Subject: Small counterbalanced stacker for our rental fleet

We hire out warehouse trucks by the week to drinks wholesalers and small factories. Drivers change daily and few are gentle. We need an electric counterbalanced pallet stacker, steered by a tiller, that one person can walk with or ride on. We would take 300 a year.

It must carry 600 kg at a 500 mm load centre, raise the forks to at least 1,300 mm, lift the rated load at 0.13 m/s and travel at 5 km/h with a rider. The pallets measure 1,100 x 900 x 135 mm and are closed underneath. They can be entered from all four sides, through openings at least 290 mm wide, 430 to 444 mm between centres and clear from 18 to 90 mm above the floor. Our other attachments hang on ISO 2328 class 2A carriages, 407 mm high, with the lower edge 76 mm above the underside of the forks.

Customers' goods lifts and low beams set the size. Parked with its forks on, the truck may be 2,500 mm long, 1,100 mm wide and 1,650 mm high, and weigh 2,000 kg. The turning radius of its body may be 1,250 mm. It has to climb and park on short 5% dock ramps with its load.

It works indoors and on damp docks, at 0 to 40 °C, with about four hours of driving and lifting in a shift. Overnight it charges from our 24 V, 50 A chargers. ISO 3691-1 applies, and ISO 6292 for brakes. Our fitters must be able to change the battery and the drive wheel without taking off the mast or the drive unit.

We aim to pay no more than 11,000 euros per truck. We expect a normal truck builder: machine shop, presses, welding and paint line in house, with suppliers for mouldings, forgings, castings, extrusions, gears, hydraulics and electronics.

---

**What the load asks**

The worst case is 600 kg with the forks fully up, on a pallet entered from its short side. Its centre then lies at 550 mm, not 500, and drivers who change daily will not keep to the long side. Closed pallets leave no room for legs under the load, so the truck's own weight must balance it. Heights are from the floor; lengths are from the fork face.

**Decisions**

1. **Load wheels beside the mast.** The axle lies 115 mm behind the fork face, so the load tips with 600 × 0.665 = 399 kg m. Wheels of the same size behind the mast would have their axle at 325 mm or more, and the load 525 kg m. The price is width: 969 mm over the wheel housings, which the 1,100 mm limit allows. Each 180 x 70 wheel runs on two sealed 6207 bearings.

2. **Ballast from flat plate, and a heavy battery.** I estimate that the empty truck restores 830 kg m about the load axle. The drive wheel, 829 mm further back, then keeps (830 − 399) / 0.829 = 520 kg. A 56 kg slab bolted under the floor gives 30 of the 830 kg m; without it the drive wheel would keep only 484 kg to steer, drive and brake with. With the load fully up, the common centre of mass lies 431 / 2,460 = 0.175 m behind the axle and about 0.9 m high, so the standing truck tips forward only on a slope of about 19%. A cast counterweight would need a large pattern. Plasma-cut slabs of 31.75 and 38.1 mm need none, and fill the space under the battery and beside the drive wheel. A lithium pack would be lighter, and the missing weight would be bought again as steel. The price aim therefore decides for lead-acid: 24 V, 270 Ah, 245 kg.

3. **A mast that passes the beams.** The upper carriage rollers sit 365 mm above the forks. A single-stage mast would need rails to 1,300 + 365 + 38 = 1,703 mm, which is too high. Two stages need only 1,230 mm. The inner mast travels 700 mm, and two leaf chains double that to 1,400 mm, from 55 to 1,455 mm at the top of the forks. Each chain carries (600 + 162) × 9.81 / 2 = 3.7 kN of its 33 kN. The rails are S355 channels 101.6 mm deep. The payload bends an outer rail with 5.9 kN × 709 mm / 2, which gives 44 MPa on 47.1 cm³. At full lift the foot and top rollers are still 333 mm apart.

4. **Two rams outside the rails.** One ram in the middle would stand in the driver's view and between the chains. The lift needs 2 × (600 + 162) + 85 = 1,609 kg, or 15.8 kN. Two 31.75 mm rods give 17.4 kN at 11 MPa. Taken as bare rod over its whole 1.74 m, an extended ram buckles at 34 kN; it carries 9.1 kN at relief pressure. Lifting at 0.13 m/s takes 6.2 l/min at 10 MPa, or 1.0 kW, from a 3 kW pump unit. Burst valves close at 6 l/min in each ram, which is 0.25 m/s at the forks.

5. **A mast that bolts on.** Four welded ears take eight M12 bolts. The payload's 4.6 kN m over 413 mm pulls 11.2 kN on the upper four. Two 16 mm dowels carry the weight. One sits in a level slot, so the welded mast's width need not be exact.

6. **A drive wheel that turns under a fixed motor.** Steering through ±90° puts the turning centre between the load wheels. The motor stands upright on a bracket and drives down the steering axis, so its cables do not move. A motor on the swivelling gearbox would drag heavy cables through 180°. At 3,000 rpm and 28:1, a 250 mm wheel gives 5 km/h. Turning it at a standstill, empty, takes about 0.6 × 9.8 kN × 80 / √8 = 166 N m. The steering gives 130 N m continuously and 250 N m at peak.

7. **A ramp within the peak rating.** Laden on 5%, the truck needs 1.21 kN for the slope and about 0.48 kN for rolling. The drive gives 1.0 kN continuously and 2.4 kN at peak, which suits short ramps only. The 11 N m brake holds 11 × 28 / 0.125 = 2.5 kN.

8. **One tiller for walking and riding.** A mechanical link would put the wheel's 166 N m into the driver's arms, so the tiller only sets an angle, which a sensor reads. A gas spring raises it when it is let go, and both ends of its swing apply the brake. For a walker, a paddle round its tip stands 340 to 420 mm behind the folded truck and stops travel when it is pressed. The tiller head has a foam gasket, shaft seals and IP67 switches for wet docks.

9. **A platform that folds itself.** A fixed step would add about 400 mm to the parked length. With 1 kN on the rear edge, 408 mm behind its rests, two cheeks of 12.7 x 40 mm see 60 MPa. A damped gas spring folds the empty platform. Full speed needs a rider and both side guards open.

10. **Service from outside.** With the lid off, its plug pulled and two screws out, the battery hoists straight up. Behind the drive wheel the bumper has a bolted door. With door and platform off and the wheel steered across, its six screws face the fitter.

**Making, at 300 a year**

- Plates: cut by laser or plasma, bent or rolled where needed, then MAG-welded or bolted. Edges that a hand meets are broken before coating.
- Rails, lower tie and ears: sawn from stock. The mast's dowel holes are drilled after welding.
- Pins, hubs, spindle and ram glands: turned. Where a pin or the spindle is painted, its seats are masked.
- Drive bracket: sand-cast ductile iron. It needs a bearing seat, gussets and a thick flange in one piece, and a sand pattern is affordable.
- Lid: vacuum-formed ABS on a cheap mould, with three steel ribs bonded under it.
- Tiller head shell, paddle and throttle wings: printed in ASA, since injection moulds would not pay back.
- Bought: forks, chains, bearings, tyres, gearbox, motors, brake, pump unit, battery, controllers and gas springs.

**Cables and hoses**

- The battery feeds a 350 A connector, 300 A fuse, emergency disconnect and main contactor through 50 mm² cable.
- The controllers sit on an aluminium plate on the rear bulkhead, shut off from the battery by a steel partition.
- Two DN6 hoses run forward beside the battery to the rams.
- The tiller lead runs down through the hollow spindle.

**Assembly**

1. Weld, drill and paint the chassis and mast frames.
2. Fit load wheels, ballast and pump unit.
3. Build the drive unit aside and bolt it to the rear bulkhead. Add the electrical panel and partition.
4. Nest carriage, inner and outer mast. Screw on the lower tie, then set in the top rollers from the front. Add rams and chains.
5. Hang the mast on its dowels and bolt it. Fit forks and backrest.
6. Build the deck with guards and tiller aside, and screw it down.
7. Fit battery, wheel door, cover, platform and lid. Fill, bleed and test.

**Check against the brief**

- 600 kg at 500 mm: the rams give 17.4 kN against 15.8 before friction. Friction, and stability with the load at 550 mm, to be tested.
- Lift height: met, 1,455 mm.
- Lift and travel speed: to be tested laden.
- Pallets: entry met from all four sides. The forks stand 139 to 239 mm from the middle, within openings that run at least from 77 to 360 mm. The 40 mm forks enter with their tops between 58 and 90 mm, so they must be raised slightly from their lowest position.
- Carriage: met, class 2A, 407 mm high, its lower edge 76 mm above the underside of the forks.
- Length: met, 2,247 mm folded.
- Width: met, 969 mm.
- Height: met. The mast is 1,230 mm, and the tiller reaches 1,460 mm as it passes upright.
- Mass: 1,860 kg by estimate; to be weighed.
- Turning radius: met with the platform folded, about 1,100 mm over its rests. Missed with the platform lowered, about 1,500 mm, so in tight places the driver has to walk. To meet 1,250 mm, the platform could reach only 200 mm behind its hinge, too short to stand on. Question to the buyer: is it enough that the folded truck meets the limit?
- Ramp: to be tested for motor heat and for grip in the wet. Climbing asks the drive wheel for a friction of 1.69 / 5.1 = 0.33; if its wet polyurethane gives less, a tread for wet floors has to be chosen before release.
- Four hours of work and temperature: to be tested.
- Damp docks: missed until the load wheels have brakes; then to be tested.
- 24 V charging: a night is long enough, with 270 Ah × 1.2 / 50 A = 6.5 h and a tapering end. The 50 A fuse is too small, as it would carry its full rating for hours. It has to become one of 63 A, which still protects the 10 mm² lead.
- Battery and wheel change: met. The 250 mm wheel comes out between plates 292 mm apart.
- ISO 3691-1 and ISO 6292: to be tested.
- Price: not costed. Plate ballast, the lead-acid battery and the absence of injection moulds serve it.

Weak spots:

- Braking forks first, I estimate about 10% of the laden weight where 9.3% is asked. A slippery floor uses that up, so the load wheels, which carry 1,940 kg, need brakes too. Their torque has to be worked out, and capped so that a stop with raised forks cannot tip the truck forward; whether they fit the 180 mm wheels is open, and they add cost and perhaps width.
- Beyond a pallet entered from its long side, the forks stick out 170 mm. Where that is in the way, the driver can take the pallet from its short side, but tips that he doesn't see can strike goods behind it. This stays open. Question to the buyer: would 900 mm forks do, which end flush there?
- The bumper clears the floor by only 35 mm, and the slab ahead of the drive wheel by 42 mm. The start or end of a 5% ramp takes at most 829 × 0.05 / 4 = 10 mm of that.

**Not yet safe on wet docks**

The model that follows does not yet have brakes on its load wheels, nor the larger charging fuse. Both hold up its release; the platform's turning radius and the forks' length wait for the buyer's answers.

design.py (build123d, millimetres) builds the pieces and their assembly, and ends with product, the parts list, where each made piece names the folder of its shop programs. Part 1 of 5:

FILE: design.py
"""Counterbalanced pallet stacker, 600 kg at 550 mm, with a two-stage mast, power steering, tiller and folding platform."""
from functools import cache
from math import acos, asin, cos, degrees, pi, radians, sin, sqrt, tan

from build123d import *

# Origin: on the floor, in the middle, under the face of the forks. The forks point to -y; "right" is +x.

# ---------------------------------------------------------------- stock and standard sizes
T2, T3, T5, T6, T10, T13, T16, T19, T25, T32, T38 = 1.52, 3.04, 4.76, 6.35, 9.53, 12.7, 15.88, 19.05, 25.4, 31.75, 38.1
PITCH = {3: 0.5, 4: 0.7, 5: 0.8, 6: 1, 8: 1.25, 10: 1.5, 12: 1.75, 16: 2, 20: 2.5}
CLEAR = {3: 3.4, 4: 4.5, 5: 5.5, 6: 6.6, 8: 9, 10: 11, 12: 13.5, 16: 17.5}
WASHER_T, LOCK_T, SHIM_T = 1.6, 2.5, 1
LEAD_IN, TIGHT = 0.8, 0.03  # chamfer; how much smaller a dowel's hole is reamed
EDGE_BREAK = 0.35  # taken off the cut edges that a hand meets, by chamfer mill or tumbler
UP, DOWN, RIGHT, LEFT, BACK, FRONT = (0, 0, 1), (0, 0, -1), (1, 0, 0), (-1, 0, 0), (0, 1, 0), (0, -1, 0)
SIDES = (1, -1)

# ---------------------------------------------------------------- chassis
BODY_X, SKIRT_X, CORNER_R = 395, 397, 60
FRONT_Y, BACK_Y = 235, 800
BAY_Y, WALL_Y = FRONT_Y + T19, BACK_Y - T19
FLOOR_Z, SKIRT_TOP = 80, 260
FLOOR_TOP = FLOOR_Z + T19
WALL_X = 325
REAR_X, REAR_Y, REAR_R, BUMPER_Z = 335, 1098, 70, 35  # the bumper keeps a shoe from the drive wheel
WELL_X, WELL_Y, WELL_T = 146, REAR_Y - T6, T25
WELL_MID, WELL_OUT = WELL_X + WELL_T / 2, WELL_X + WELL_T
DOOR_X, DOOR_SCREW_ZS = 168, (55, 148, 240)  # the bumper's bolted middle, behind the drive wheel
SEAM_Z, LID_Y = 730, BAY_Y + 1.5
LID_H, LID_R, LID_WALL, LID_DRAFT, LID_L, LID_GAP = 40, 20, 4.2, 3, 544, 0.5
LID_UNDER = SEAM_Z + LID_GAP + LID_H - LID_WALL
LID_RIB_XS, LID_RIB, LID_RIB_WALL, LID_RIB_R, LID_RIB_L, LEDGE_X, LEDGE_H = (-104, 0, 104), 19.05, 1.6, 2.5, 500, 365, 35
TRAYS = [((308, 222), (78, 56, 14)), ((290, 310), (62, 62, 31)), ((175, 310), (90, 60, 14))]  # pocket, cup holder and tray: middle and floor
TRAY_DEPTH, TRAY_DRAFT, TRAY_EDGE_R, TRAY_FLOOR_R = 12, 25, 8, 3
LID_SCREW_X, LID_SCREW_Y = 334, TRAYS[0][0][1]
LID_VENT_W, LID_VENT_L, LID_VENT_Y, LID_VENT_PITCH, LID_VENTS = 9, 78, 185, 17, 19  # 260 cm2 over the cells, as EN 62485-3 asks
INLET_W, INLET_H, INLET_ZS = 340, 25, (250, 300, 350)  # 250 cm2 in the front bulkhead
HANDLE_X, HANDLE_Y, HANDLE_SPAN = 272, 98, 96
PARTITION_Y, PARTITION_SCREW_ZS, TAB_W = 612, (320, 710), 25.4
DECK_TOP = 730
DECK_Z = DECK_TOP - T13
DECK_SCREW_YS = (835, 1060)
COVER_T, COVER_SCREW_ZS, BUFFER_Z = 4, (300, 680), 500
VENT_W, VENT_H, VENT_ZS = 220, 8, range(590, 691, 20)
FLOOR_WEIGHTS, FLOOR_WEIGHT_Y, FLOOR_BOLT_X, FLOOR_BOLT_YS = 2, BAY_Y + 14, 350, (320, 700)
SIDE_WEIGHTS, SIDE_WEIGHT_TOP, SIDE_BOLTS, SIDE_BOLT_SINK = 3, 645, [(925, z) for z in (300, 570)], (24, 16)
WELD_ROOM, OUTER_WEIGHT_END, HEEL_BOLTS = 12, 1038, [(250, y) for y in (850, 1030)]
KEEL_X, KEEL_YS, KEEL_BOLTS = 370, (530, 785), [(200, y) for y in (570, 745)]
OUTER_WEIGHT_X = WELL_OUT + SIDE_WEIGHTS * T38
BATTERY_Z = FLOOR_TOP + FLOOR_WEIGHTS * T38
SLAB_TOP = BATTERY_Z + T38
DUCT_XS, DUCT_Z, DUCT_D, HOSE_HOLE_D = (-230, -90, 90, 230), 682, 50, 32

# ---------------------------------------------------------------- load wheels
LOAD_Y, LOAD_R, LOAD_W, LOAD_RIM = 115, 90, 70, 140
TYRE_BAND = 4  # steel base of a press-on tyre
LOAD_GAP, LOAD_PLAY = T3, 0.3  # ring and play at each side
LOAD_X = BODY_X + LOAD_GAP + LOAD_PLAY
CHEEK_X = LOAD_X + LOAD_W + LOAD_GAP + LOAD_PLAY
CHEEK_NOSE, CHEEK_Z, CHEEK_TOP, CHEEK_BACK, CHEEK_R = LOAD_Y - 84, 38, 200, 320, 50
HOOD_Y, HOOD_SLOT = LOAD_Y + 5, (448, 215, 32, 16)
LOAD_BEARING = (35, 72, 17)  # 6207
AXLE_X, AXLE_GROOVE_D = BODY_X - T16 - 10, 27
KEEPER_SCREWS = [(LOAD_Y - 64, LOAD_R + z) for z in (-14, 14)]  # ahead of the mast's foot plate, where a key reaches them

# ---------------------------------------------------------------- mast
RISE, STROKE = 220, 700
RAIL_D, RAIL_T = 101.6, 12.7
OUTER_X, OUTER_W, OUTER_Y, MAST_H = 293, 38.1, 108, 1230
INNER_X, INNER_W, INNER_Y, INNER_L = 252, 57.15, 112, 1112
OUTER_BACK, INNER_BACK = OUTER_Y + RAIL_D, INNER_Y + RAIL_D
INNER_Z = FLOOR_Z + RISE
ROLLER = (30, 75.4, 20)  # 0.8 under the rails' gap; larger grades take up a wide rail
STRIP_W, STRIP_T, STRIP_FROM = 25.4, 12.7, 105
STRIP_Y = OUTER_BACK - RAIL_T - 3 - STRIP_T
TOP_ROLLER_Y, TOP_ROLLER_Z, CUTOUT_Z = STRIP_Y - ROLLER[1] / 2, 1155, 1110
FOOT_ROLLER_Y, FOOT_ROLLER_UP = OUTER_Y + RAIL_D / 2, 42
PIN_SPIGOT, PIN_COLLAR_D, PIN_NOSE, PAD_T = 12, 40, 3.5, 2
FOOT_SPIGOT, PLUG_WELD_D = 6, 36  # a foot pin is plug-welded from inside its rail, below the carriage's pads
FOOT_COLLAR, CARRIAGE_COLLAR, SHEAVE_COLLAR = 2.5, 21.5, 6
TOP_PIN_D, TOP_PIN_FLANGE, TOP_PIN_T, TOP_PIN_PCD = 36, 66, 6.5, 50
EAR_X, EAR_H, EAR_ZS, EAR_BOLT_X, EAR_BOLT_UPS = 372, 127, (FLOOR_Z, 493), 357, (50, 100)
MAST_DOWEL, MAST_DOWEL_OUT, MAST_DOWEL_UP, MAST_DOWEL_FLOAT = (16, 32), 14, 40, 3  # two dowels place the mast and bear its weight
TIE_Z, TIE_BACK, RIB_H = 930, 262, 63.5
HEAD_H, HEAD_D, ARM_X, ARM_Y, ARM_W, ARM_H = 57.15, 38.1, 305, 128, 50.8, 76.2
HEAD_Z, ARM_OVER = 1128 + RISE, (ARM_H - HEAD_H) / 2
ARM_Z = HEAD_Z - ARM_OVER
LOW_TIE_H, LOW_TIE_T, LOW_TIE_X, LOW_TIE_UPS = 63.5, T19, 217, (20, 50)  # its screws lie below the carriage's track
SCREEN_X, SCREEN_T, SCREEN_OFF, SCREEN_ZS, SCREEN_SCREW_ZS = 300, 4, 30, (781, 927), (805, 905)  # clear guard behind the lower tie's way
STOP_X, STOP_Z = 222, HEAD_Z + 40
SWITCH_ZS = (FLOOR_Z + STRIP_FROM + 250, FLOOR_Z + STRIP_FROM + STROKE - 12)  # slow travel, end of lift
SWITCH_IN = 1  # leaves 2 to the track strip
TAG_X, TAG_W, TAG_Z, TAG_H, TAG_SCREW_ZS, TAG_TOP_SCREW_Z = 337, 32, 750, 150, (770, 835), 892
CHAIN_X, CHAIN_PITCH, CHAIN_LINKS, LINK_R, LINK_W, INNER_LINK_W, CHAIN_PIN = 128, 15.875, 65, 7.5, 15, 7.3, 6  # ISO 4347 LH1023
SHEAVE_Y, SHEAVE_Z, SHEAVE_R = 160, 1063 + RISE, 60
CHAIN_KEEPER_Z = SHEAVE_Z + SHEAVE_R + LINK_R + 8.5  # an M12 screw, 2.5 over the chain
SHEAVE_BEARING, SHEAVE_W, SHEAVE_LIP = (30, 62, 20), 29, 3  # 62206
ANCHOR_D, ANCHOR_HEAD, ANCHOR_STUD, ANCHOR_EYE, ANCHOR_SLOT = 25, 32, 113, 22, 8
ANCHOR_UP = 60  # each anchor can be drawn in by 17: together 3% of the chain

# ---------------------------------------------------------------- lift rams
RAM_X, RAM_Y, BARREL_D, BARREL_WALL, ROD_D = 320, 152, 50.8, 6.35, 31.75
BORE_D = BARREL_D - 2 * BARREL_WALL
BASE_H, BARREL_L, COLLAR_H, GLAND_HEAD, GLAND_SPIGOT = 15, 930, 60, 25, 22
GLAND_THREAD, FINE_PITCH = 42, 1.5
COLLAR_Z = FLOOR_Z + BASE_H + BARREL_L
GLAND_Z = COLLAR_Z + COLLAR_H
ROD_Z = GLAND_Z - GLAND_SPIGOT - STROKE + RISE
GUIDE_L, GUIDE_AF, GUIDE_D = 70, 34.925, BORE_D - 0.3
COLLAR_SPIGOT, ROD_CONE = (45, 5), (2, 13)  # diameter and length; length and angle of the seals' lead-in
SHOULDER, ROD_FLOAT, ROD_END_PLAY = (12, 60), 1.5, 0.5  # the rod's top floats under its arm on a shoulder screw
CUP_Z, CUP_H, CUP_D, WIPER_H, WIPER_D = 6, 7, 40, 5, 40
PORT_Z, PORT_L, PORT_THREAD = 255, 24, 14
LUG_BOLT_Y = (OUTER_BACK + FRONT_Y) / 2
LUG_ZS = (EAR_ZS[0] + EAR_H + SHIM_T, TIE_Z + T25 + SHIM_T)
COLLAR_BORE, COLLAR_RELIEF, COLLAR_BEVEL, THREAD_UP, BLEED_UP = 39, (42.5, 4), 2, 34, 22

# ---------------------------------------------------------------- carriage, ISO 2328 class 2A
FORK_Z = 55 + 2 * RISE
FORK_X, FORK_L, FORK_W, FORK_T, FORK_H, HEEL_R = 189, 1070, 100, 40, 498, 25
TAPER_ANGLE, TIP_T, TIP_R = 2.5, 10, 30
TAPER_L = (FORK_T - TIP_T) / tan(radians(TAPER_ANGLE))
CARRIAGE_H, FORK_DROP, LIP_T, LIP_H, LIP_ANGLE, NOTCH_W, NOTCH_PITCH = 407, 76, 16, 13, 20, 18, 42
NOTCH_XS = [(k + 0.5) * NOTCH_PITCH for k in range(-7, 7)]
BAR_TOP, BAR_T, TOP_BAR_H, LOW_BAR_H = FORK_Z - FORK_T + FORK_DROP + CARRIAGE_H, 25.4, 114.3, 127
BAR_BOTTOM, BAR_BACK = BAR_TOP - CARRIAGE_H, FORK_T + BAR_T
HOOK_W, HOOK_D, TOP_HOOK_H, LOW_HOOK_H, HOOK_WELD = 88, 38, 50, 32, 8
PLATE_X, PLATE_TOP, CARRIAGE_ROLLER_ZS = 192, FORK_Z + 510, (FORK_Z + 100, FORK_Z + 365)
ANCHOR_BAR_Z = 2 * (SHEAVE_Z - ANCHOR_UP - ANCHOR_EYE) - TIE_Z + pi * SHEAVE_R - CHAIN_LINKS * CHAIN_PITCH  # where the chain's links end
FLAT_W, FLAT_T, HOOP_X, HOOP_TOP, HOOP_R = 50.8, 9.525, 330, FORK_Z + 1070, 50
BAR_X, HOOP_Y = HOOP_X - FLAT_T, FORK_T + BAR_T / 2
MID_RAIL_Z, UPRIGHT_XS = FORK_Z + 572, (-198, -66, 66, 198)
HOOP_BOLT_ZS = (BAR_BOTTOM + 30, BAR_TOP - 60)

# ---------------------------------------------------------------- drive and steering
DRIVE_Y, DRIVE_R, DRIVE_W, DRIVE_RIM = 944, 125, 80, 200
HUB_FACE, HUB_WEB, HUB_PILOT, HUB_PCD, HUB_DISH = 12, 14, 60, 95, 176
LAY_X, HELICAL_RATIO, BEVEL_RATIO = -70, 4, 7
GEAR_Z, GEAR_H, GEAR_PILOT, GEAR_PCD = 305, 24, 170, 200
MODULE, RING_TEETH, PINION_TEETH, BACKLASH = 3, 80, 18, 0.15
STEER_OFF, STEER_ANGLE = MODULE * (RING_TEETH + PINION_TEETH) / 2, 135
STEER_AT = (STEER_OFF * cos(radians(STEER_ANGLE)), STEER_OFF * sin(radians(STEER_ANGLE)))
STEER_SHAFT, STEER_NOSE, STEER_PCD, KEY_W = 16, 62, 84, 5
SLEW_Z, SLEW_H, SLEW_PCD = GEAR_Z + GEAR_H, 25, 140
SLEW_PILOT, SLEW_SEAT, SLEW_LAND, SLEW_RELIEF = 170, 170.1, 182, 19.05  # the bracket centres the inner ring, the gearbox the outer
SHELF_Z, SHELF_T, PAD_H, PAD_D, CAST_STOCK = 365, 24, 4, 216, 3
SHELF_TOP = SHELF_Z + SHELF_T + PAD_H
FLANGE_X, FLANGE_T, FLANGE_H, GUSSET_T, GUSSET_L, CAST_DRAFT = 143, 22, 115, 16, 110, 1.5
FLANGE_Y = BACK_Y - DRIVE_Y
BRACKET_BOLTS = [(s * x, z) for s in SIDES for x, z in ((35, 45), (100, 45), (100, 95))]  # 15 kN in a lower one when the wheel skids
BRACKET_DOWELS, BRACKET_DOWEL, BRACKET_DOWEL_OUT = [(s * 68, 70) for s in SIDES], (10, 24), 8
MOTOR_D, MOTOR_H, MOTOR_PILOT, MOTOR_PCD, MOTOR_SHAFT = 160, 215, 95, 198, 19
BRAKE_H, BRAKE_PCD, BRAKE_SHAFT, ENCODER_PCD = 48, 112, 15, 66
CENTRE_SWITCH_Z = 273

# ---------------------------------------------------------------- pump and electrics
BATTERY_W, BATTERY_D, BATTERY_H, BATTERY_OFF, BATTERY_BOLT_X, BATTERY_BOLT_Z = 580, 296, 490, 40, 200, 700
BATTERY_PLAY, BATTERY_FOOT, BATTERY_GUIDE_W, BATTERY_GUIDE_H = 4, 10, 40, 430
BATTERY_Y = BAY_Y + BATTERY_OFF  # clear of the mast, so that it hoists straight up
PUMP_X, PUMP_Y, PUMP_Z, PUMP_BOLT_ZS = 70, 686, 305, (-41, 41)  # 2 x M10 at 82, as on compact power packs
PANEL_X, PANEL_Z, PANEL_H, PANEL_NOTCH, UNIT_BASE = 320, 392, 256, (120, 88), 7
PANEL_Y = WALL_Y - T10
PANEL_BOLTS = [(s * 305, z) for s in SIDES for z in (PANEL_Z + 15, PANEL_Z + PANEL_H - 15)]
PANEL_UNITS = {  # middle on the heat plate, and the screws about it
    "Traction controller": ((-215, 520), [(a * 84, b * 66) for a in SIDES for b in SIDES]),
    "Steering controller": ((-45, 592), [(-63, 0), (63, 0)]),
    "Main contactor": ((165, 590), [(-38, 0), (38, 0)]),
    "Pump contactor": ((40, 508), [(-31, 0), (31, 0)]),
    "Main fuse": ((275, 570), [(0, -52), (0, 52)]),
    "Fuse block": ((215, 462), [(-83, 0), (83, 0)]),
    "Horn": ((75, 592), [(0, -44)]),
}
PLUG_AT, PLUG_SCREWS, PLUG_DUCT_X, PLUG_DUCT_Z = (343, 575), [(0, -45), (0, -90)], 335, 410
PLUG_W, PLUG_T, SOCKET_L, PLUG_L, PLUG_NOSE, SOCKET_FOOT = 70, 33, 108, 76, 30, 8
CHARGE_AT, CHARGE_D, CHARGE_SPAN = (680, 560), 35, 52  # in the left side panel
STOP_AT, STOP_SPAN, KEY_AT, DISPLAY_AT, DISPLAY_SPAN = (230, 880), 50, (-200, 915), (-255, 870), 68

# ---------------------------------------------------------------- tiller
TILLER_Y, NECK_L, PIVOT_Z, TILLER_LEAN, TILLER_SWING = 880, 230, 960, 35, 130
PIVOT_Y = TILLER_Y + NECK_L  # the neck reaches back over the folded guards to the truck's tail
RIDE_ARC, WALK_ARC = (-10, 80), (55, 80)  # drive arcs, behind the plumb line; a walker meets the belly paddle 340 to 420 behind the truck
TILLER_BEARING = (30, 55, 13)  # 6006
COLUMN_D, COLUMN_H, COLUMN_PILOT, COLUMN_DROP, COLUMN_PCD = 100, 121, 64, 10, 82
DISC_D, DISC_T, DISC_GAP, SPINDLE_BORE, SENSOR_SHAFT, SENSOR_H, SENSOR_SPAN = 96, 13, 8, 12, 20, 28, 80
DISC_TOP = DECK_TOP + COLUMN_H + DISC_GAP + DISC_T
DOWEL_D, STOP_D, YAW_STOP_R = 8, 10, 38
YAW_STOP_ANGLE = 2 * degrees(asin(STOP_D / 2 / YAW_STOP_R))
FRICTION_R, FRICTION_D, FRICTION_L, FRICTION_FITTED, FRICTION_FREE = 38, 14, 25, 30, 43  # 115 N on the disc give the tiller 1 Nm
YOKE_X, YOKE_BACK, BUSH_D, PIVOT_D = 13, 56, 16, 12
CAM_R, CAM_BACK, CAM_SWITCH_L, CAM_GAP = 36, 15, 16, 1  # on the lower stop the lobes are 5 past the rims of their switches
CAM_SWITCH_AT = (CAM_R * sin(radians(CAM_BACK)), -CAM_R * cos(radians(CAM_BACK)))
TILLER_X, TILLER_W, TILLER_TAIL, TILLER_L = 29, 25, 25, 440
GAS_FOOT, GAS_UP = (40, -31), 205  # 400 N on a lever of 34 lifts the lowered arm's 11 Nm
BACK_US = (GAS_UP + 15, TILLER_L - 10)
LOOP_D, LOOP_WALL, LOOP_R, LOOP_X, LOOP_U = 25.4, 1.6, 85, 185, 250
POD_X, POD_FROM, POD_H, POD_WALL, POD_R = 56, 200, 44, 3, 16
POD_SCREWS = [(s * 47, u) for s in SIDES for u in (POD_FROM + 45, TILLER_L - 30)]
GASKET_T, GASKET_FITTED, GASKET_W, POD_BOSS, POD_FOOT_D, SHAFT_SEAL = 2, 1.25, 4, 11, 6, (8, 16, 5)
PADDLE_R, PADDLE_W, PADDLE_WALL, PADDLE_HINGE, PADDLE_SKIRT, PADDLE_SWING = 60, 18, 4, (-10, TILLER_L - 45), 62, 6
BOARD_W, BOARD_L, BOARD_U, BOARD_T, STANDOFF_L = 80, 70, POD_FROM + 45, 1.6, 8
BOARD_HOLES = [(a * 35, b * 30) for a in SIDES for b in SIDES]
LEAD_U, THROTTLE_U, THROTTLE_UP, THROTTLE_SCREW_X, BUTTON_U, BUTTON_XS = BOARD_U + 45, BOARD_U + 75, 20, 34, BOARD_U + 13, (-28, 0, 28)
BOARD_PLUGS = {"lead": (0, 27), "throttle": (-19, 27), "belly": (19, 27), **{name: (x, BUTTON_U - BOARD_U) for name, x in zip(("lift", "horn", "lower"), BUTTON_XS)}}

# ---------------------------------------------------------------- side guards and platform
GUARD_X, GUARD_Y, GUARD_TOP, GUARD_L, GUARD_H, GUARD_T, GUARD_WALL = 295, 1010, 855, 500, 63.5, 25.4, 1.6
POST_D, POST_PILOT, POST_STEP, SLEEVE_D = 25, 16, 3, 38.1
GUARD_PAD_T, GUARD_PAD_FROM, GUARD_PAD_L = 12, 112, 370
QUADRANT_R, GUARD_LOCK_R, GUARD_STOP_R, GUARD_SWITCH_AT, GUSSET_REACH = 38, 62, 35, (55, 160), 85
STEP_Y, STEP_Z, STEP_X, STEP_L, STEP_FROM, STEP_H, MAT_T = 1130, 125, 290, 455, 32, 20, 4
STEP_LUG_X, STEP_PIN_D, BOSS_D, BOSS_L, REST_FROM = 246, 18, 56, 55, 28
STEP_CHEEK_X = STEP_LUG_X + T13 + 1
STEP_GAS_FOOT, STEP_GAS_OUT, STEP_GAS_X, STEP_GAS_SIDE = (16, -42), 250, 9.5, -195  # 950 N on a lever of 44 folds the platform's 33 Nm, and holds it folded with 13
STEP_SWITCH_AT, HAND_SLOT = (125, 235), (STEP_L - 60, 130, 35)

# ---------------------------------------------------------------- cargo
PALLET_W, PALLET_L, PALLET_H, PALLET_DECK, PALLET_AT = 900, 1100, 135, 45, (-10, -575)
TAPE_XS, TAPE_W, TAPE_T = (-392, -130, 130, 392), 22, 2
CRATE_W, CRATE_D, CRATE_H, CRATE_ATS = 455, 355, 290, ((212, -745), (-246, -730))


# ================================================================ helpers
def at(point, axis=UP, x_dir=None):
    """The place whose z runs along axis through point."""
    return Location(Plane(origin=point, z_dir=axis, x_dir=x_dir))


def crosswise(y):
    """For a plate drawn in x and z, with its back face at y."""
    return at((0, y, 0), FRONT, RIGHT)


def lengthwise(x, t):
    """For a right and a left plate drawn in y and z, with their inner faces x from the middle."""
    return [at((x, 0, 0), RIGHT, BACK), at((-x - t, 0, 0), RIGHT, BACK)]


def outward(x, y, z, way=1):
    """A right and a left place whose z points away from the middle (way -1: toward it)."""
    return [at((s * x, y, z), (s * way, 0, 0), BACK) for s in SIDES]


def polar(r, angle):
    return r * cos(radians(angle)), r * sin(radians(angle))


def circle_of(pcd, count, start=0):
    return [polar(pcd / 2, start + k * 360 / count) for k in range(count)]


def block(x0, x1, y0, y1, z0, z1, mode=Mode.ADD):
    with Locations(((x0 + x1) / 2, (y0 + y1) / 2, (z0 + z1) / 2)):
        Box(abs(x1 - x0), abs(y1 - y0), abs(z1 - z0), mode=mode)


def rod(d, z0, z1, place=Location(), mode=Mode.ADD):
    with Locations(place * Location((0, 0, (z0 + z1) / 2))):
        Cylinder(d / 2, abs(z1 - z0), mode=mode)


def bore(d, z0, z1, place=Location()):
    rod(d, z0, z1, place, Mode.SUBTRACT)


def lead_in(part, *rims, size=LEAD_IN):
    """Chamfers the round edges given as (diameter, z)."""
    rounds = part.edges().filter_by(GeomType.CIRCLE)
    chamfer([e for e in rounds for d, z in rims if abs(2 * e.radius - d) < 0.01 and abs(e.arc_center.Z - z) < 0.01], size)


def outline(*corners):
    """A sketch through corners (x, y) or (x, y, radius)."""
    with BuildSketch() as s:
        with BuildLine():
            Polyline(*[c[:2] for c in corners], close=True)
        make_face()
        for c in corners:
            if len(c) == 3:
                fillet(s.vertices().sort_by_distance((*c[:2], 0))[0], c[2])
    face = s.face()
    return face if face.normal_at().Z > 0 else -face


def symmetric(*corners):
    """The same, from the corners of its right half."""
    return outline(*corners, *[(-c[0], *c[1:]) for c in corners[::-1]])


def bent_plan(x, y0, y1, x_end, r, t):
    """A plate seen from above: it runs back along x from y0, turns inward round r at y1 and ends at x_end."""
    return outline((x, y0), (x, y1, r), (x_end, y1), (x_end, y1 - t), (x - t, y1 - t, r - t), (x - t, y0))


def drilled(d, spots, depth, along=DOWN, **more):
    """Through holes that start at spots."""
    return [dict(at=p, along=along, d=d, depth=depth, **more) for p in spots]


def tapped(m, spots, depth, along=DOWN, blind=False, pitch=None):
    return drilled(m, spots, depth, along, pitch=pitch or PITCH[m], blind=blind)


def sunk(m, spots, depth, along=DOWN):
    """For ISO 10642 heads."""
    return drilled(CLEAR[m], spots, depth, along, countersink=2.24 * m)


def on(z, spots):
    return [(x, y, z) for x, y in spots]


def holes(table):
    for h in table:
        place = at(h["at"], h["along"])
        bore(h["d"], 0, h["depth"], place)
        if h.get("blind") and "pitch" in h:
            bore(h["d"] - h["pitch"], 0, h["depth"] + 3 * h["pitch"], place)
        if "countersink" in h:
            with Locations(place):
                Cone(h["countersink"] / 2, 0, h["countersink"] / 2, align=(Align.CENTER, Align.CENTER, Align.MIN), mode=Mode.SUBTRACT)


def threads(table, male=False):
    return [{"male": male, "d": h["d"], "pitch": h["pitch"], "from": list(h["at"]), "to": list(Vector(h["at"]) + Vector(h["along"]) * h["depth"])} for h in table if "pitch" in h]


def stud(m, z0, z1, pitch=None):
    return threads(tapped(m, [(0, 0, z0)], abs(z1 - z0), UP if z1 > z0 else DOWN, pitch=pitch), male=True)


def gear_outline(teeth):
    """Involute teeth of 20 degrees, one of them on +x."""
    pitch_r = MODULE * teeth / 2
    base, tip, root = pitch_r * cos(radians(20)), pitch_r + MODULE, pitch_r - 1.25 * MODULE
    roll = lambda r: degrees(tan(acos(min(base / r, 1))) - acos(min(base / r, 1)))
    half = lambda r: degrees((pi * MODULE / 2 - BACKLASH) / 2 / pitch_r) + roll(pitch_r) - roll(r)
    foot = max(base, root)
    step = 360 / teeth
    with BuildLine() as tooth:
        for way in SIDES:
            ThreePointArc(*[polar(r, way * half(r)) for r in (foot, (2 * foot + tip) / 3, tip)])
            if root < foot:
                Line(polar(root, way * half(foot)), polar(foot, way * half(foot)))
        ThreePointArc(polar(tip, -half(tip)), polar(tip, 0), polar(tip, half(tip)))
        ThreePointArc(polar(root, half(foot)), polar(root, step / 2), polar(root, step - half(foot)))
    face = Face(Wire([edge.rotate(Axis.Z, k * step) for k in range(teeth) for edge in tooth.edges()]))
    return face if face.normal_at().Z > 0 else -face


# ================================================================ chassis
FLOOR_BOLTS = [(s * FLOOR_BOLT_X, y) for s in SIDES for y in FLOOR_BOLT_YS]
HEEL_SCREWS = [(s * x, y) for s in SIDES for x, y in HEEL_BOLTS]
KEEL_SCREWS = [(s * x, y) for s in SIDES for x, y in KEEL_BOLTS]
FLOOR_HOLES = tapped(12, on(T19, FLOOR_BOLTS + HEEL_SCREWS + KEEL_SCREWS), T19)


def make_floor():
    """Two legs run back beside the well of the drive wheel."""
    x, y = SKIRT_X - T6, BACK_Y + SKIRT_X - BODY_X - T6
    with BuildPart() as p:
        extrude(symmetric((x, BAY_Y), (x, y, CORNER_R - T6 + SKIRT_X - BODY_X), (WALL_X, y), (WALL_X, WELL_Y, 62), (WELL_OUT, WELL_Y), (WELL_OUT, BACK_Y)), T19)
        holes(FLOOR_HOLES)
    return p.part


EAR_BOLTS = [(s * EAR_BOLT_X, z + up) for s in SIDES for z in EAR_ZS for up in EAR_BOLT_UPS]
BATTERY_BOLTS = [(s * BATTERY_BOLT_X, BATTERY_BOLT_Z) for s in SIDES]
HOSE_HOLES = [(s * RAM_X, PORT_Z) for s in SIDES]
LEAD_HOLE = (-340, 690)  # for the leads of the height switches
MAST_DOWELS = [(s * RAM_X, EAR_ZS[1] + MAST_DOWEL_UP) for s in SIDES]
FRONT_WALL_HOLES = (tapped(12, on(T19, EAR_BOLTS), T19) + drilled(HOSE_HOLE_D, on(T19, HOSE_HOLES + [LEAD_HOLE]), T19)
                    + drilled(MAST_DOWEL[0] - TIGHT, on(T19, MAST_DOWELS), T19, ream=True) + tapped(10, on(0, BATTERY_BOLTS), 12, UP, blind=True))


def make_front_bulkhead():
    """Its slots let air into the battery's bay."""
    with BuildPart() as p:
        extrude(symmetric((BODY_X, FLOOR_Z), (BODY_X, SEAM_Z + LID_H, LID_R)), T19)
        with BuildSketch():
            with Locations(*[(0, z) for z in INLET_ZS]):
                SlotOverall(INLET_W, INLET_H)
        extrude(amount=T19, mode=Mode.SUBTRACT)
        holes(FRONT_WALL_HOLES)
    return p.part


PUMP_BOLTS = [(PUMP_X, PUMP_Z + z) for z in PUMP_BOLT_ZS]
BACK_WALL_HOLES = (sunk(12, [(x, SHELF_Z + z, T19) for x, z in BRACKET_BOLTS], T19) + tapped(8, on(T19, PANEL_BOLTS), T19)
                   + drilled(BRACKET_DOWEL[0] - TIGHT, [(x, SHELF_Z + z, T19) for x, z in BRACKET_DOWELS], T19, ream=True)
                   + tapped(10, on(T19, PUMP_BOLTS), T19) + tapped(12, [(0, CENTRE_SWITCH_Z, T19)], T19, pitch=1)
                   + drilled(DUCT_D, [(x, DUCT_Z, T19) for x in DUCT_XS], T19))


def make_rear_bulkhead():
    with BuildPart() as p:
        extrude(symmetric((WALL_X, FLOOR_TOP), (WALL_X, SEAM_Z)), T19)
        holes(BACK_WALL_HOLES)
    return p.part


TAB_X = BODY_X - T6 - TAB_W / 2
PARTITION_SCREWS = [(s * TAB_X, z) for s in SIDES for z in PARTITION_SCREW_ZS]
PARTITION_DUCTS = [(PLUG_DUCT_X, PLUG_DUCT_Z), (-PLUG_DUCT_X, LEAD_HOLE[1])]
PLUG_BOLTS = [(PLUG_AT[0] + x, PLUG_AT[1] + z) for x, z in PLUG_SCREWS]
TAB_HOLES = tapped(6, [(0, z, T6) for z in PARTITION_SCREW_ZS], T6)


def rib_seats(t):
    for x in LID_RIB_XS:
        block(x - LID_RIB / 2 - 2, x + LID_RIB / 2 + 2, LID_UNDER - LID_RIB, LID_UNDER, 0, t, Mode.SUBTRACT)


def make_partition():
    """Shuts the battery off from pump and contactors, and bears the lid and its ribs; the hoses pass under its corners."""
    x, low, step = BODY_X - T6 - 2, SLAB_TOP + 1, (RAM_X - 25, PORT_Z + 12)
    with BuildPart() as p:
        extrude(symmetric((step[0], low), (*step, 15), (x, step[1]), (x, LID_UNDER, LID_R)), T3)
        rib_seats(T3)
        holes(drilled(CLEAR[6], on(T3, PARTITION_SCREWS + PLUG_BOLTS), T3) + drilled(DUCT_D, on(T3, PARTITION_DUCTS), T3))
    return p.part


def make_lid_ledge():
    """Welded behind the front bulkhead, along its lower edge and ends; it bears the lid's front edge and ribs."""
    with BuildPart() as p:
        extrude(symmetric((LEDGE_X, LID_UNDER - LEDGE_H), (LEDGE_X, LID_UNDER, 5)), T13)
        rib_seats(T13)
    return p.part


def make_partition_tab():
    """Welded inside a side panel, from behind."""
    with BuildPart() as p:
        block(-TAB_W / 2, TAB_W / 2, PARTITION_SCREW_ZS[0] - 15, PARTITION_SCREW_ZS[1] + 15, 0, T6)
        holes(TAB_HOLES)
    return p.part


WELL_HOLES = (tapped(12, on(WELL_T, SIDE_BOLTS), WELL_T) + tapped(8, [(y, DECK_Z, WELL_T / 2) for y in DECK_SCREW_YS], 20, FRONT, blind=True)
              + tapped(6, [(WELL_Y, z, WELL_T / 2) for z in (*DOOR_SCREW_ZS, *COVER_SCREW_ZS, BUFFER_Z)], 16, LEFT, blind=True))


def make_well_plate():
    """Runs down past the floor's leg, and is welded to it from below: the corner above stays clear for the side weights."""
    with BuildPart() as p:
        block(BACK_Y, WELL_Y, BUMPER_Z, DECK_Z, 0, WELL_T)
        holes(WELL_HOLES)
    return p.part


SKIRT_BEND = (SKIRT_X, BAY_Y, BACK_Y + SKIRT_X - BODY_X, WALL_X, CORNER_R + SKIRT_X - BODY_X, T6)
SKIRT_H = SKIRT_TOP - FLOOR_Z


def make_skirt():
    """Turned over, it serves on the left."""
    with BuildPart() as p:
        extrude(bent_plan(*SKIRT_BEND), SKIRT_H)
    return p.part


PANEL_BEND = (BODY_X, BAY_Y, BACK_Y, WALL_X, CORNER_R, T6)


def side_panel_outline(end):
    return outline((BAY_Y, SKIRT_TOP), (end, SKIRT_TOP), (end, SEAM_Z), (BAY_Y, SEAM_Z))


CHARGE_SCREWS = [(CHARGE_AT[0], CHARGE_AT[1] + s * CHARGE_SPAN / 2) for s in SIDES]
CHARGE_HOLES = drilled(CHARGE_D, [(-BODY_X, *CHARGE_AT)], T6, RIGHT) + tapped(4, [(-BODY_X, *p) for p in CHARGE_SCREWS], T6, RIGHT)


def make_side_panel(side=1):
    with BuildPart() as p:
        extrude(bent_plan(*PANEL_BEND), SEAM_Z + 1)
        extrude(Plane.YZ * side_panel_outline(BACK_Y + 1), BODY_X + 1, mode=Mode.INTERSECT)
        if side < 0:
            mirror(about=Plane.YZ, mode=Mode.REPLACE)
            holes(CHARGE_HOLES)
    return p.part


def make_left_side_panel():
    return make_side_panel(-1)


BUMPER_BEND, BUMPER_H = (REAR_X, SKIRT_BEND[2], REAR_Y, DOOR_X + 1.5, REAR_R, T6), SKIRT_TOP - BUMPER_Z
COVER_BEND = (REAR_X - T6 + COVER_T, BACK_Y + 1, WELL_Y + COVER_T, 0, REAR_R - T6 + COVER_T, COVER_T)
COVER_ZS = (SKIRT_TOP + 1, DECK_Z - 1)
COVER_HOLES = [(s * WELL_MID, z) for s in SIDES for z in (*COVER_SCREW_ZS, BUFFER_Z)]
DOOR_SCREWS = [(s * WELL_MID, z) for s in SIDES for z in DOOR_SCREW_ZS]
DOOR_HOLES = sunk(6, on(0, DOOR_SCREWS), T6, UP) + tapped(12, on(0, [STEP_SWITCH_AT]), T6, UP, pitch=1)


def make_bumper():
    """A rear corner, welded to its well plate from inside. Turned over, it serves on the left."""
    with BuildPart() as p:
        extrude(bent_plan(*BUMPER_BEND), BUMPER_H)
    return p.part


def make_wheel_door():
    """With it and the platform off, and the wheel steered across, the wheel screws face the rear and the wheel comes out that way."""
    with BuildPart() as p:
        extrude(symmetric((DOOR_X, BUMPER_Z, 3), (DOOR_X, SKIRT_TOP, 3)), T6)
        holes(DOOR_HOLES)
    return p.part


def cover_openings():
    with BuildSketch() as s:
        with Locations(*[(0, z) for z in VENT_ZS]):
            SlotOverall(VENT_W, VENT_H)
        with Locations(*COVER_HOLES):
            Circle(CLEAR[6] / 2)
    return s.sketch


def make_rear_cover():
    with BuildPart() as p:
        extrude(Plane.XY.offset(COVER_ZS[0]) * bent_plan(*COVER_BEND), COVER_ZS[1] - COVER_ZS[0])
        mirror(about=Plane.YZ)
        extrude(Plane.XZ.offset(-REAR_Y) * cover_openings(), 2 * T6, mode=Mode.SUBTRACT)
    return p.part


LID_AT = Location((0, LID_Y, SEAM_Z + LID_GAP))
TRAY_FLOOR = LID_H - TRAY_DEPTH
LID_SCREWS = [(s * LID_SCREW_X, LID_SCREW_Y) for s in SIDES]
LID_VENT_XS = [(a + b) / 2 for a, b in zip(LID_RIB_XS, LID_RIB_XS[1:])]
HANDLE_SCREWS = [(HANDLE_X + s * HANDLE_SPAN / 2, HANDLE_Y) for s in SIDES]
LID_HOLES = drilled(7.5, on(TRAY_FLOOR, LID_SCREWS), LID_WALL + 1) + drilled(CLEAR[5], on(LID_H, HANDLE_SCREWS), LID_WALL + 1)
LID_FRONT = -70  # the formed blank runs on so far, and is trimmed


def lid_body(wall):
    """The lid's outside, or what lies wall inside it."""
    with BuildPart() as p:
        with BuildSketch():
            with Locations((0, (LID_L + LID_FRONT) / 2)):
                RectangleRounded(2 * (BODY_X - wall), LID_L - LID_FRONT - 2 * wall, CORNER_R - wall)
        extrude(amount=LID_H - wall, taper=LID_DRAFT)
        fillet(p.edges().group_by(Axis.Z)[-1], LID_R - wall)
        grow = wall * tan(radians(45 - TRAY_DRAFT / 2))
        with BuildSketch(Plane.XY.offset(TRAY_FLOOR - wall)) as floors:
            for (x, y), (w, length, r) in TRAYS:
                with Locations((x, y), (-x, y)):
                    RectangleRounded(w + 2 * grow, length + 2 * grow, r + grow) if 2 * r < w else Circle(r + grow)
        for floor in floors.sketch.faces():
            extrude(floor, TRAY_DEPTH + 1, dir=UP, taper=-TRAY_DRAFT, mode=Mode.SUBTRACT)
        level = lambda z: p.faces().filter_by(Plane.XY).filter_by_position(Axis.Z, z - 0.01, z + 0.01)
        fillet(level(LID_H - wall)[0].inner_wires().edges(), TRAY_EDGE_R - wall)
        fillet(level(TRAY_FLOOR - wall).edges(), TRAY_FLOOR_R + wall)
    return p.part


def make_lid():
    with BuildPart() as p:
        add(lid_body(0))
        add(lid_body(LID_WALL), mode=Mode.SUBTRACT)
        block(-SKIRT_X, SKIRT_X, LID_FRONT - 1, 0, -1, LID_H + 1, Mode.SUBTRACT)
        with BuildSketch():
            with Locations(*[(x, LID_VENT_Y) for x in LID_VENT_XS]):
                with GridLocations(0, LID_VENT_PITCH, 1, LID_VENTS):
                    SlotOverall(LID_VENT_L, LID_VENT_W)
        extrude(amount=LID_H, mode=Mode.SUBTRACT)
        holes(LID_HOLES)
    return p.part


def make_lid_rib():
    """Square tube, bonded under the lid with elastic polyurethane. Three bear a sitter from ledge to partition."""
    inside = LID_RIB - 2 * LID_RIB_WALL
    with BuildPart() as p:
        with BuildSketch():
            RectangleRounded(LID_RIB, LID_RIB, LID_RIB_R)
            RectangleRounded(inside, inside, LID_RIB_R - LID_RIB_WALL, mode=Mode.SUBTRACT)
        extrude(amount=LID_RIB_L)
    return p.part


LID_BRACKET_W, LID_BRACKET_IN = 40, LID_SCREW_X - 10
LID_BRACKET_UP = TRAY_FLOOR - LID_WALL
LID_BRACKET_HOLES = tapped(6, [(LID_SCREW_X, 0, LID_BRACKET_UP)], T6)
LID_BRACKET_BEND = (BODY_X - T6, -45, LID_BRACKET_UP, LID_BRACKET_IN, 2 * T6 + 1, T6)


def make_lid_bracket():
    """An angle welded inside the side panel; a pocket of the lid is screwed to it."""
    with BuildPart() as p:
        extrude(Plane.XZ * bent_plan(*LID_BRACKET_BEND), LID_BRACKET_W / 2, both=True)
        holes(LID_BRACKET_HOLES)
    return p.part


FLOOR_WEIGHT_HOLES = drilled(CLEAR[12], on(T38, FLOOR_BOLTS), T38)
SIDE_WEIGHT_HOLES = drilled(CLEAR[12], on(T38, SIDE_BOLTS), T38)
OUTER_WEIGHT_HOLES, OUTER_WEIGHT_SINKS = drilled(CLEAR[12], on(T32, SIDE_BOLTS), T32), drilled(SIDE_BOLT_SINK[0], on(T32, SIDE_BOLTS), SIDE_BOLT_SINK[1])
OUTER_WEIGHT_MID = (BACK_Y + WELD_ROOM + OUTER_WEIGHT_END) / 2
OUTER_WEIGHT_TOOLING = drilled(CLEAR[6], [(OUTER_WEIGHT_MID, z, T32) for z in (200, 480)], T32)
HEEL_WEIGHT_HOLES = sunk(12, on(T38, HEEL_BOLTS), T38) + sunk(12, on(0, HEEL_BOLTS), T38, UP)
KEEL_WEIGHT_HOLES = sunk(12, on(0, KEEL_SCREWS), T38, UP)
POCKET_X, POCKET_Y, POCKET_HALF = BATTERY_W / 2 + BATTERY_PLAY, BATTERY_Y + BATTERY_D / 2, BATTERY_D / 2 + BATTERY_PLAY
BATTERY_GUIDE_BEND = (POCKET_HALF + T3, POCKET_X - BATTERY_GUIDE_W, POCKET_X + T3, 0, 2 * T3, T3)


def slab_side():
    """The notches pass the lid's brackets and the partition's tabs, and take the sling."""
    x, notches = BODY_X - 15, ((LID_BRACKET_IN - 4, LID_Y + LID_SCREW_Y, 30), (TAB_X - TAB_W, PARTITION_Y + T6, 22))
    side = [c for deep, y, half in notches for c in ((x, y - half, 10), (deep, y - half, 12), (deep, y + half, 12), (x, y + half, 10))]
    return (x, FLOOR_WEIGHT_Y, 15), *side, (x, WALL_Y - 8, 50)


def make_floor_weight():
    with BuildPart() as p:
        extrude(symmetric(*slab_side()), T38)
        holes(FLOOR_WEIGHT_HOLES)
    return p.part


def make_battery_tray():
    """The top slab of the ballast; the battery's foot stands in its pocket."""
    front, stop = POCKET_Y - POCKET_HALF, POCKET_X - BATTERY_GUIDE_W - 10
    with BuildPart() as p:
        extrude(symmetric((POCKET_X, POCKET_Y + POCKET_HALF, 3), (POCKET_X, front, 3), (stop, front, 5), (stop, FLOOR_WEIGHT_Y, 5), *slab_side()), T38)
        holes(FLOOR_WEIGHT_HOLES)
    return p.part


def make_battery_guide():
    """A channel welded upright on each end of the tray: it leads the hoisted battery down past plug and hoses."""
    with BuildPart() as p:
        extrude(bent_plan(*BATTERY_GUIDE_BEND), BATTERY_GUIDE_H)
        mirror(about=Plane.YZ)
    return p.part


def weight_outline(end):
    start = BACK_Y + WELD_ROOM
    return outline((start, FLOOR_TOP, 15), (end, FLOOR_TOP, 15), (end, SIDE_WEIGHT_TOP, 15), (start, SIDE_WEIGHT_TOP, 15))


def make_side_weight():
    with BuildPart() as p:
        extrude(weight_outline(WELL_Y - WELD_ROOM), T38)
        holes(SIDE_WEIGHT_HOLES)
    return p.part


def make_outer_weight():
    """Shorter, for the bumper's corner; the bolts' heads lie sunk in it. Turned round, it serves on the left."""
    with BuildPart() as p:
        extrude(weight_outline(OUTER_WEIGHT_END), T32)
        holes(OUTER_WEIGHT_HOLES + OUTER_WEIGHT_SINKS + OUTER_WEIGHT_TOOLING)
    return p.part


def make_heel_weight():
    """Under a leg of the floor, beside the drive wheel. Turned over, it serves on the left."""
    x0, x1, y0, y1 = WELL_OUT + WELD_ROOM, REAR_X - T6 - WELD_ROOM, BACK_Y + WELD_ROOM, WELL_Y - WELD_ROOM
    with BuildPart() as p:
        extrude(outline((x0, y0, 10), (x1, y0, 10), (x1, y1, REAR_R - T6 - WELD_ROOM), (x0, y1, 10)), T38)
        holes(HEEL_WEIGHT_HOLES)
    return p.part


def make_keel_weight():
    """Under the floor, ahead of the drive wheel: it balances a pallet entered from its short side."""
    with BuildPart() as p:
        extrude(symmetric((KEEL_X, KEEL_YS[0], 10), (KEEL_X, KEEL_YS[1], 50)), T38)
        holes(KEEL_WEIGHT_HOLES)
    return p.part


HEAT_PLATE_SCREWS = [(u + x, v + y) for (u, v), spots in PANEL_UNITS.values() for x, y in spots]
HEAT_PLATE_HOLES = tapped(6, on(T10, HEAT_PLATE_SCREWS), T10)


def make_heat_plate():
    """Carries the controllers, and passes their heat to the rear bulkhead; its notch leaves the drive unit's bolts free."""
    with BuildPart() as p:
        extrude(symmetric((PANEL_NOTCH[0], PANEL_Z + PANEL_NOTCH[1], 8), (PANEL_NOTCH[0], PANEL_Z, 8), (PANEL_X, PANEL_Z, 8), (PANEL_X, PANEL_Z + PANEL_H, 8)), T10)
        holes(HEAT_PLATE_HOLES + drilled(CLEAR[8], on(T10, PANEL_BOLTS), T10))
    return p.part


# ================================================================ load wheels
def cheek_outline(end):
    return outline((CHEEK_NOSE, CHEEK_Z, 30), (end, CHEEK_Z), (end, CHEEK_TOP), (CHEEK_NOSE, CHEEK_TOP, HOOD_Y - CHEEK_NOSE))


INNER_CHEEK_HOLES = drilled(LOAD_BEARING[0], [(LOAD_Y, LOAD_R, T16)], T16) + tapped(8, on(T16, KEEPER_SCREWS), T16)
CHEEK_BEND = (CHEEK_X + T13, CHEEK_NOSE, CHEEK_BACK, SKIRT_X, CHEEK_R, T13)


def outer_cheek_holes(side):
    return drilled(LOAD_BEARING[0], [(side * CHEEK_BEND[0], LOAD_Y, LOAD_R)], T13, (-side, 0, 0))


def make_inner_cheek():
    with BuildPart() as p:
        extrude(cheek_outline(FRONT_Y), T16)
        holes(INNER_CHEEK_HOLES)
    return p.part


def make_outer_cheek(side=1):
    """Wraps round the back of the wheel to the skirt."""
    with BuildPart() as p:
        extrude(bent_plan(*CHEEK_BEND), CHEEK_TOP + 1)
        extrude(Plane.YZ * cheek_outline(CHEEK_BACK + 1), CHEEK_BEND[0] + 1, mode=Mode.INTERSECT)
        holes(outer_cheek_holes(1))
        if side < 0:
            mirror(about=Plane.YZ, mode=Mode.REPLACE)
    return p.part


def make_left_outer_cheek():
    return make_outer_cheek(-1)


def make_wheel_hood():
    """Set in from the cheeks' faces, so that the corner weld rounds the edge; the slot takes a lashing hook."""
    x0, x1 = BODY_X - T16 + 5, CHEEK_BEND[0] - 5
    with BuildPart() as p:
        extrude(outline((x0, HOOD_Y, 5), (x1, HOOD_Y, 5), (x1, CHEEK_BACK - 5, CHEEK_R - 5), (SKIRT_X, CHEEK_BACK - 5), (SKIRT_X, FRONT_Y), (x0, FRONT_Y)), T10)
        with BuildSketch():
            with Locations(HOOD_SLOT[:2]):
                SlotOverall(*HOOD_SLOT[2:])
        extrude(amount=T10, mode=Mode.SUBTRACT)
    return p.part


def make_load_hub():
    _, seat, width = LOAD_BEARING
    with BuildPart() as p:
        rod(LOAD_RIM, 0, LOAD_W)
        bore(seat - 10, 0, LOAD_W)
        bore(seat - 0.02, 0, width)
        bore(seat - 0.02, LOAD_W - width, LOAD_W)
        lead_in(p, *[(d, z) for d in (LOAD_RIM, seat - 0.02) for z in (0, LOAD_W)])
    return p.part


AXLE_L, AXLE_GROOVE = CHEEK_BEND[0] - AXLE_X, BODY_X - T16 - AXLE_X


def make_load_axle():
    d = LOAD_BEARING[0] - 0.02
    with BuildPart() as p:
        rod(d, 0, AXLE_GROOVE - 5)
        rod(AXLE_GROOVE_D, 0, AXLE_GROOVE)
        rod(d, AXLE_GROOVE, AXLE_L)
        lead_in(p, (d, 0), (d, AXLE_L))
    return p.part


SPACER_D = 44

def make_wheel_spacer():
    length = LOAD_W - 2 * LOAD_BEARING[2]
    with BuildPart() as p:
        rod(SPACER_D, 0, length)
        bore(LOAD_BEARING[0] + 0.2, 0, length)
        lead_in(p, *[(LOAD_BEARING[0] + 0.2, z) for z in (0, length)], size=0.5)
    return p.part


def make_wheel_ring():
    with BuildPart() as p:
        rod(SPACER_D, 0, LOAD_GAP)
        bore(LOAD_BEARING[0] + 0.3, 0, LOAD_GAP)
    return p.part


def make_keeper():
    """Its edge stands in the groove of the axle."""
    y1, y0 = LOAD_Y - AXLE_GROOVE_D / 2 - 0.3, KEEPER_SCREWS[0][0] - 12
    with BuildPart() as p:
        extrude(outline((y0, LOAD_R - 26, 5), (y1, LOAD_R - 26, 3), (y1, LOAD_R + 26, 3), (y0, LOAD_R + 26, 5)), T5)
        holes(drilled(CLEAR[8], on(T5, KEEPER_SCREWS), T5))
    return p.part


# ================================================================ mast
def channel(flange):
    """A rail's section: the back of its web on the x axis, its flanges toward +y."""
    half = RAIL_D / 2
    return symmetric((half, 0), (half, flange), (half - RAIL_T, flange), (half - RAIL_T, RAIL_T))


def rail_places(x, y, z):
    """Flanges point inward, so a rail's own x runs to the rear on the right and to the front on the left."""
    return [at((s * x, y + RAIL_D / 2, z), UP, (0, s, 0)) for s in SIDES]


OUTER_L = MAST_H - FLOOR_Z
TOP_PIN_SCREWS = circle_of(TOP_PIN_PCD, 3)


def top_pin_spot(side):
    return side * (TOP_ROLLER_Y - FOOT_ROLLER_Y), 0, TOP_ROLLER_Z - FLOOR_Z


def outer_rail_holes(side):
    x, _, z = top_pin_spot(side)
    table = tapped(6, [(x + side * u, 0, z + v) for u, v in TOP_PIN_SCREWS], RAIL_T, BACK)
    table += tapped(6, [(side * RAIL_D / 2, RAIL_T / 2, h - FLOOR_Z) for h in SCREEN_SCREW_ZS], 12, (-side, 0, 0), blind=True)
    if side < 0:
        table += tapped(12, [(FOOT_ROLLER_Y - STRIP_Y - STRIP_T / 2, 0, h - FLOOR_Z) for h in SWITCH_ZS], RAIL_T, BACK, pitch=1)
    return table


def make_outer_rail(side=1):
    """The front flange is cut away at the top for the roller."""
    with BuildPart() as p:
        extrude(channel(OUTER_W), OUTER_L)
        block(0, -side * RAIL_D, RAIL_T, OUTER_W, CUTOUT_Z - FLOOR_Z, OUTER_L, Mode.SUBTRACT)
        holes(drilled(TOP_PIN_D, [top_pin_spot(side)], RAIL_T, BACK) + outer_rail_holes(side))
    return p.part


def make_left_outer_rail():
    return make_outer_rail(-1)


def inner_rail_holes(side):
    rear, inward = side * RAIL_D / 2, (-side, 0, 0)
    return (drilled(ROLLER[0], [(side * (OUTER_Y - INNER_Y), RAIL_T, FOOT_ROLLER_UP)], RAIL_T, FRONT, countersink=PLUG_WELD_D)
            + tapped(10, [(rear, INNER_X - LOW_TIE_X, z) for z in LOW_TIE_UPS], RAIL_T, inward)
            + tapped(12, [(rear, INNER_X - STOP_X, STOP_Z - INNER_Z)], RAIL_T, inward))


def make_inner_rail(side=1):
    with BuildPart() as p:
        extrude(channel(INNER_W), INNER_L)
        holes(inner_rail_holes(side))
    return p.part


def make_left_inner_rail():
    return make_inner_rail(-1)


def make_track_strip():
    """Welded to the back of an inner rail; the top roller bears on it."""
    with BuildPart() as p:
        block(-STRIP_W / 2, STRIP_W / 2, 0, STRIP_T, 0, INNER_L - STRIP_FROM)
    return p.part


def make_foot_plate():
    with BuildPart() as p:
        extrude(symmetric((RAM_X + 32, OUTER_Y - 10, 20), (RAM_X + 32, FRONT_Y)), T19)
    return p.part


EAR_FROM = OUTER_X - OUTER_W
EAR_HOLES = drilled(CLEAR[12], [(EAR_BOLT_X, OUTER_BACK, z) for z in EAR_BOLT_UPS], T25, BACK)  # all ears are drilled in one jig, on the welded mast
EAR_LUG_HOLES = tapped(10, [(RAM_X, LUG_BOLT_Y, EAR_H)], 20, blind=True)
EAR_DOWEL_D = MAST_DOWEL[0] + 0.27
EAR_DOWEL_HOLES = drilled(EAR_DOWEL_D, [(RAM_X, OUTER_BACK, MAST_DOWEL_UP)], T25, BACK)


def make_mast_ear():
    """A lower ear; the ram's lug is screwed onto it."""
    with BuildPart() as p:
        block(EAR_FROM, EAR_X, OUTER_BACK, FRONT_Y, 0, EAR_H)
        holes(EAR_HOLES + EAR_LUG_HOLES)
    return p.part


def make_upper_ear():
    with BuildPart() as p:
        block(EAR_FROM, BODY_X, OUTER_BACK, FRONT_Y, 0, EAR_H)
        holes(EAR_HOLES + EAR_DOWEL_HOLES)
    return p.part


def make_left_upper_ear():
    """Its dowel stands in a level slot, which takes up the welded mast's width."""
    with BuildPart() as p:
        block(EAR_FROM, BODY_X, OUTER_BACK, FRONT_Y, 0, EAR_H)
        with BuildSketch(Plane.XZ.offset(-FRONT_Y)):
            with Locations((RAM_X, MAST_DOWEL_UP)):
                SlotCenterToCenter(2 * MAST_DOWEL_FLOAT, EAR_DOWEL_D)
        extrude(amount=T25, mode=Mode.SUBTRACT)
        holes(EAR_HOLES)
    return p.part


REAR_ANCHORS = [(s * CHAIN_X, SHEAVE_Y + SHEAVE_R) for s in SIDES]
FRONT_ANCHORS = [(s * CHAIN_X, SHEAVE_Y - SHEAVE_R) for s in SIDES]
TIE_HOLES = drilled(CLEAR[16], on(T25, REAR_ANCHORS), T25) + tapped(10, [(s * RAM_X, LUG_BOLT_Y, T25) for s in SIDES], T25)


def make_chain_tie():
    """Steps back round the inner rails and the carriage; its tongue takes the chain anchors."""
    tip, clear, tongue = OUTER_X - OUTER_W + 3, INNER_BACK + 7, SHEAVE_Y + SHEAVE_R - 24
    with BuildPart() as p:
        extrude(symmetric((CHAIN_X + 26, tongue, 10), (CHAIN_X + 46, clear, 10), (tip, clear, 5), (tip, OUTER_BACK), (RAM_X + 20, OUTER_BACK), (RAM_X + 20, TIE_BACK - 20, 10), (OUTER_X, TIE_BACK)), T25)
        holes(TIE_HOLES)
    return p.part


def make_tie_rib():
    with BuildPart() as p:
        block(-OUTER_X, OUTER_X, 0, T13, 0, RIB_H)
    return p.part


SCREEN_SCREWS = [(s * (OUTER_X - RAIL_T / 2), z) for s in SIDES for z in SCREEN_SCREW_ZS]


def make_mast_guard():
    """Closes the gap between bulkhead and chain tie, where the lower tie rises."""
    with BuildPart() as p:
        extrude(symmetric((SCREEN_X, SCREEN_ZS[0], 10), (SCREEN_X, SCREEN_ZS[1], 10)), SCREEN_T)
        holes(drilled(8, on(SCREEN_T, SCREEN_SCREWS), SCREEN_T))
    return p.part


TAG_SCREWS = [(TAG_X, z) for z in TAG_SCREW_ZS]
TAG_BRACKET_HOLES = tapped(6, on(T6, TAG_SCREWS), T6) + tapped(3, [(TAG_X, TAG_TOP_SCREW_Z, T6)], T6)


def make_plate_bracket():
    with BuildPart() as p:
        extrude(outline((OUTER_X, TAG_Z), (TAG_X + TAG_W / 2, TAG_Z, 3), (TAG_X + TAG_W / 2, TAG_Z + TAG_H, 3), (OUTER_X, TAG_Z + TAG_H)), T6)
        holes(TAG_BRACKET_HOLES)
    return p.part


def make_load_plate():
    with BuildPart() as p:
        with BuildSketch():
            with Locations((TAG_X, TAG_Z + TAG_H / 2)):
                RectangleRounded(TAG_W, TAG_H, 3)
            with Locations(*TAG_SCREWS):
                Circle(CLEAR[6] / 2, mode=Mode.SUBTRACT)
            with Locations((TAG_X, TAG_TOP_SCREW_Z)):
                Circle(CLEAR[3] / 2, mode=Mode.SUBTRACT)
        extrude(amount=T2)
    return p.part


HEAD_HOLES = drilled(CLEAR[12], [(s * STOP_X, HEAD_D, STOP_Z - HEAD_Z) for s in SIDES], HEAD_D, FRONT)
ARM_SEAT = SHOULDER[1] - ROD_END_PLAY
ARM_HOLES = drilled(SHOULDER[0] + 2 * ROD_FLOAT, [(0, RAM_Y, ARM_H)], ARM_H)
ARM_SINK = drilled(22, [(0, RAM_Y, ARM_H)], ARM_H - ARM_SEAT)


def make_head_beam():
    with BuildPart() as p:
        block(-ARM_X, ARM_X, 0, HEAD_D, 0, HEAD_H)
        holes(HEAD_HOLES)
    return p.part
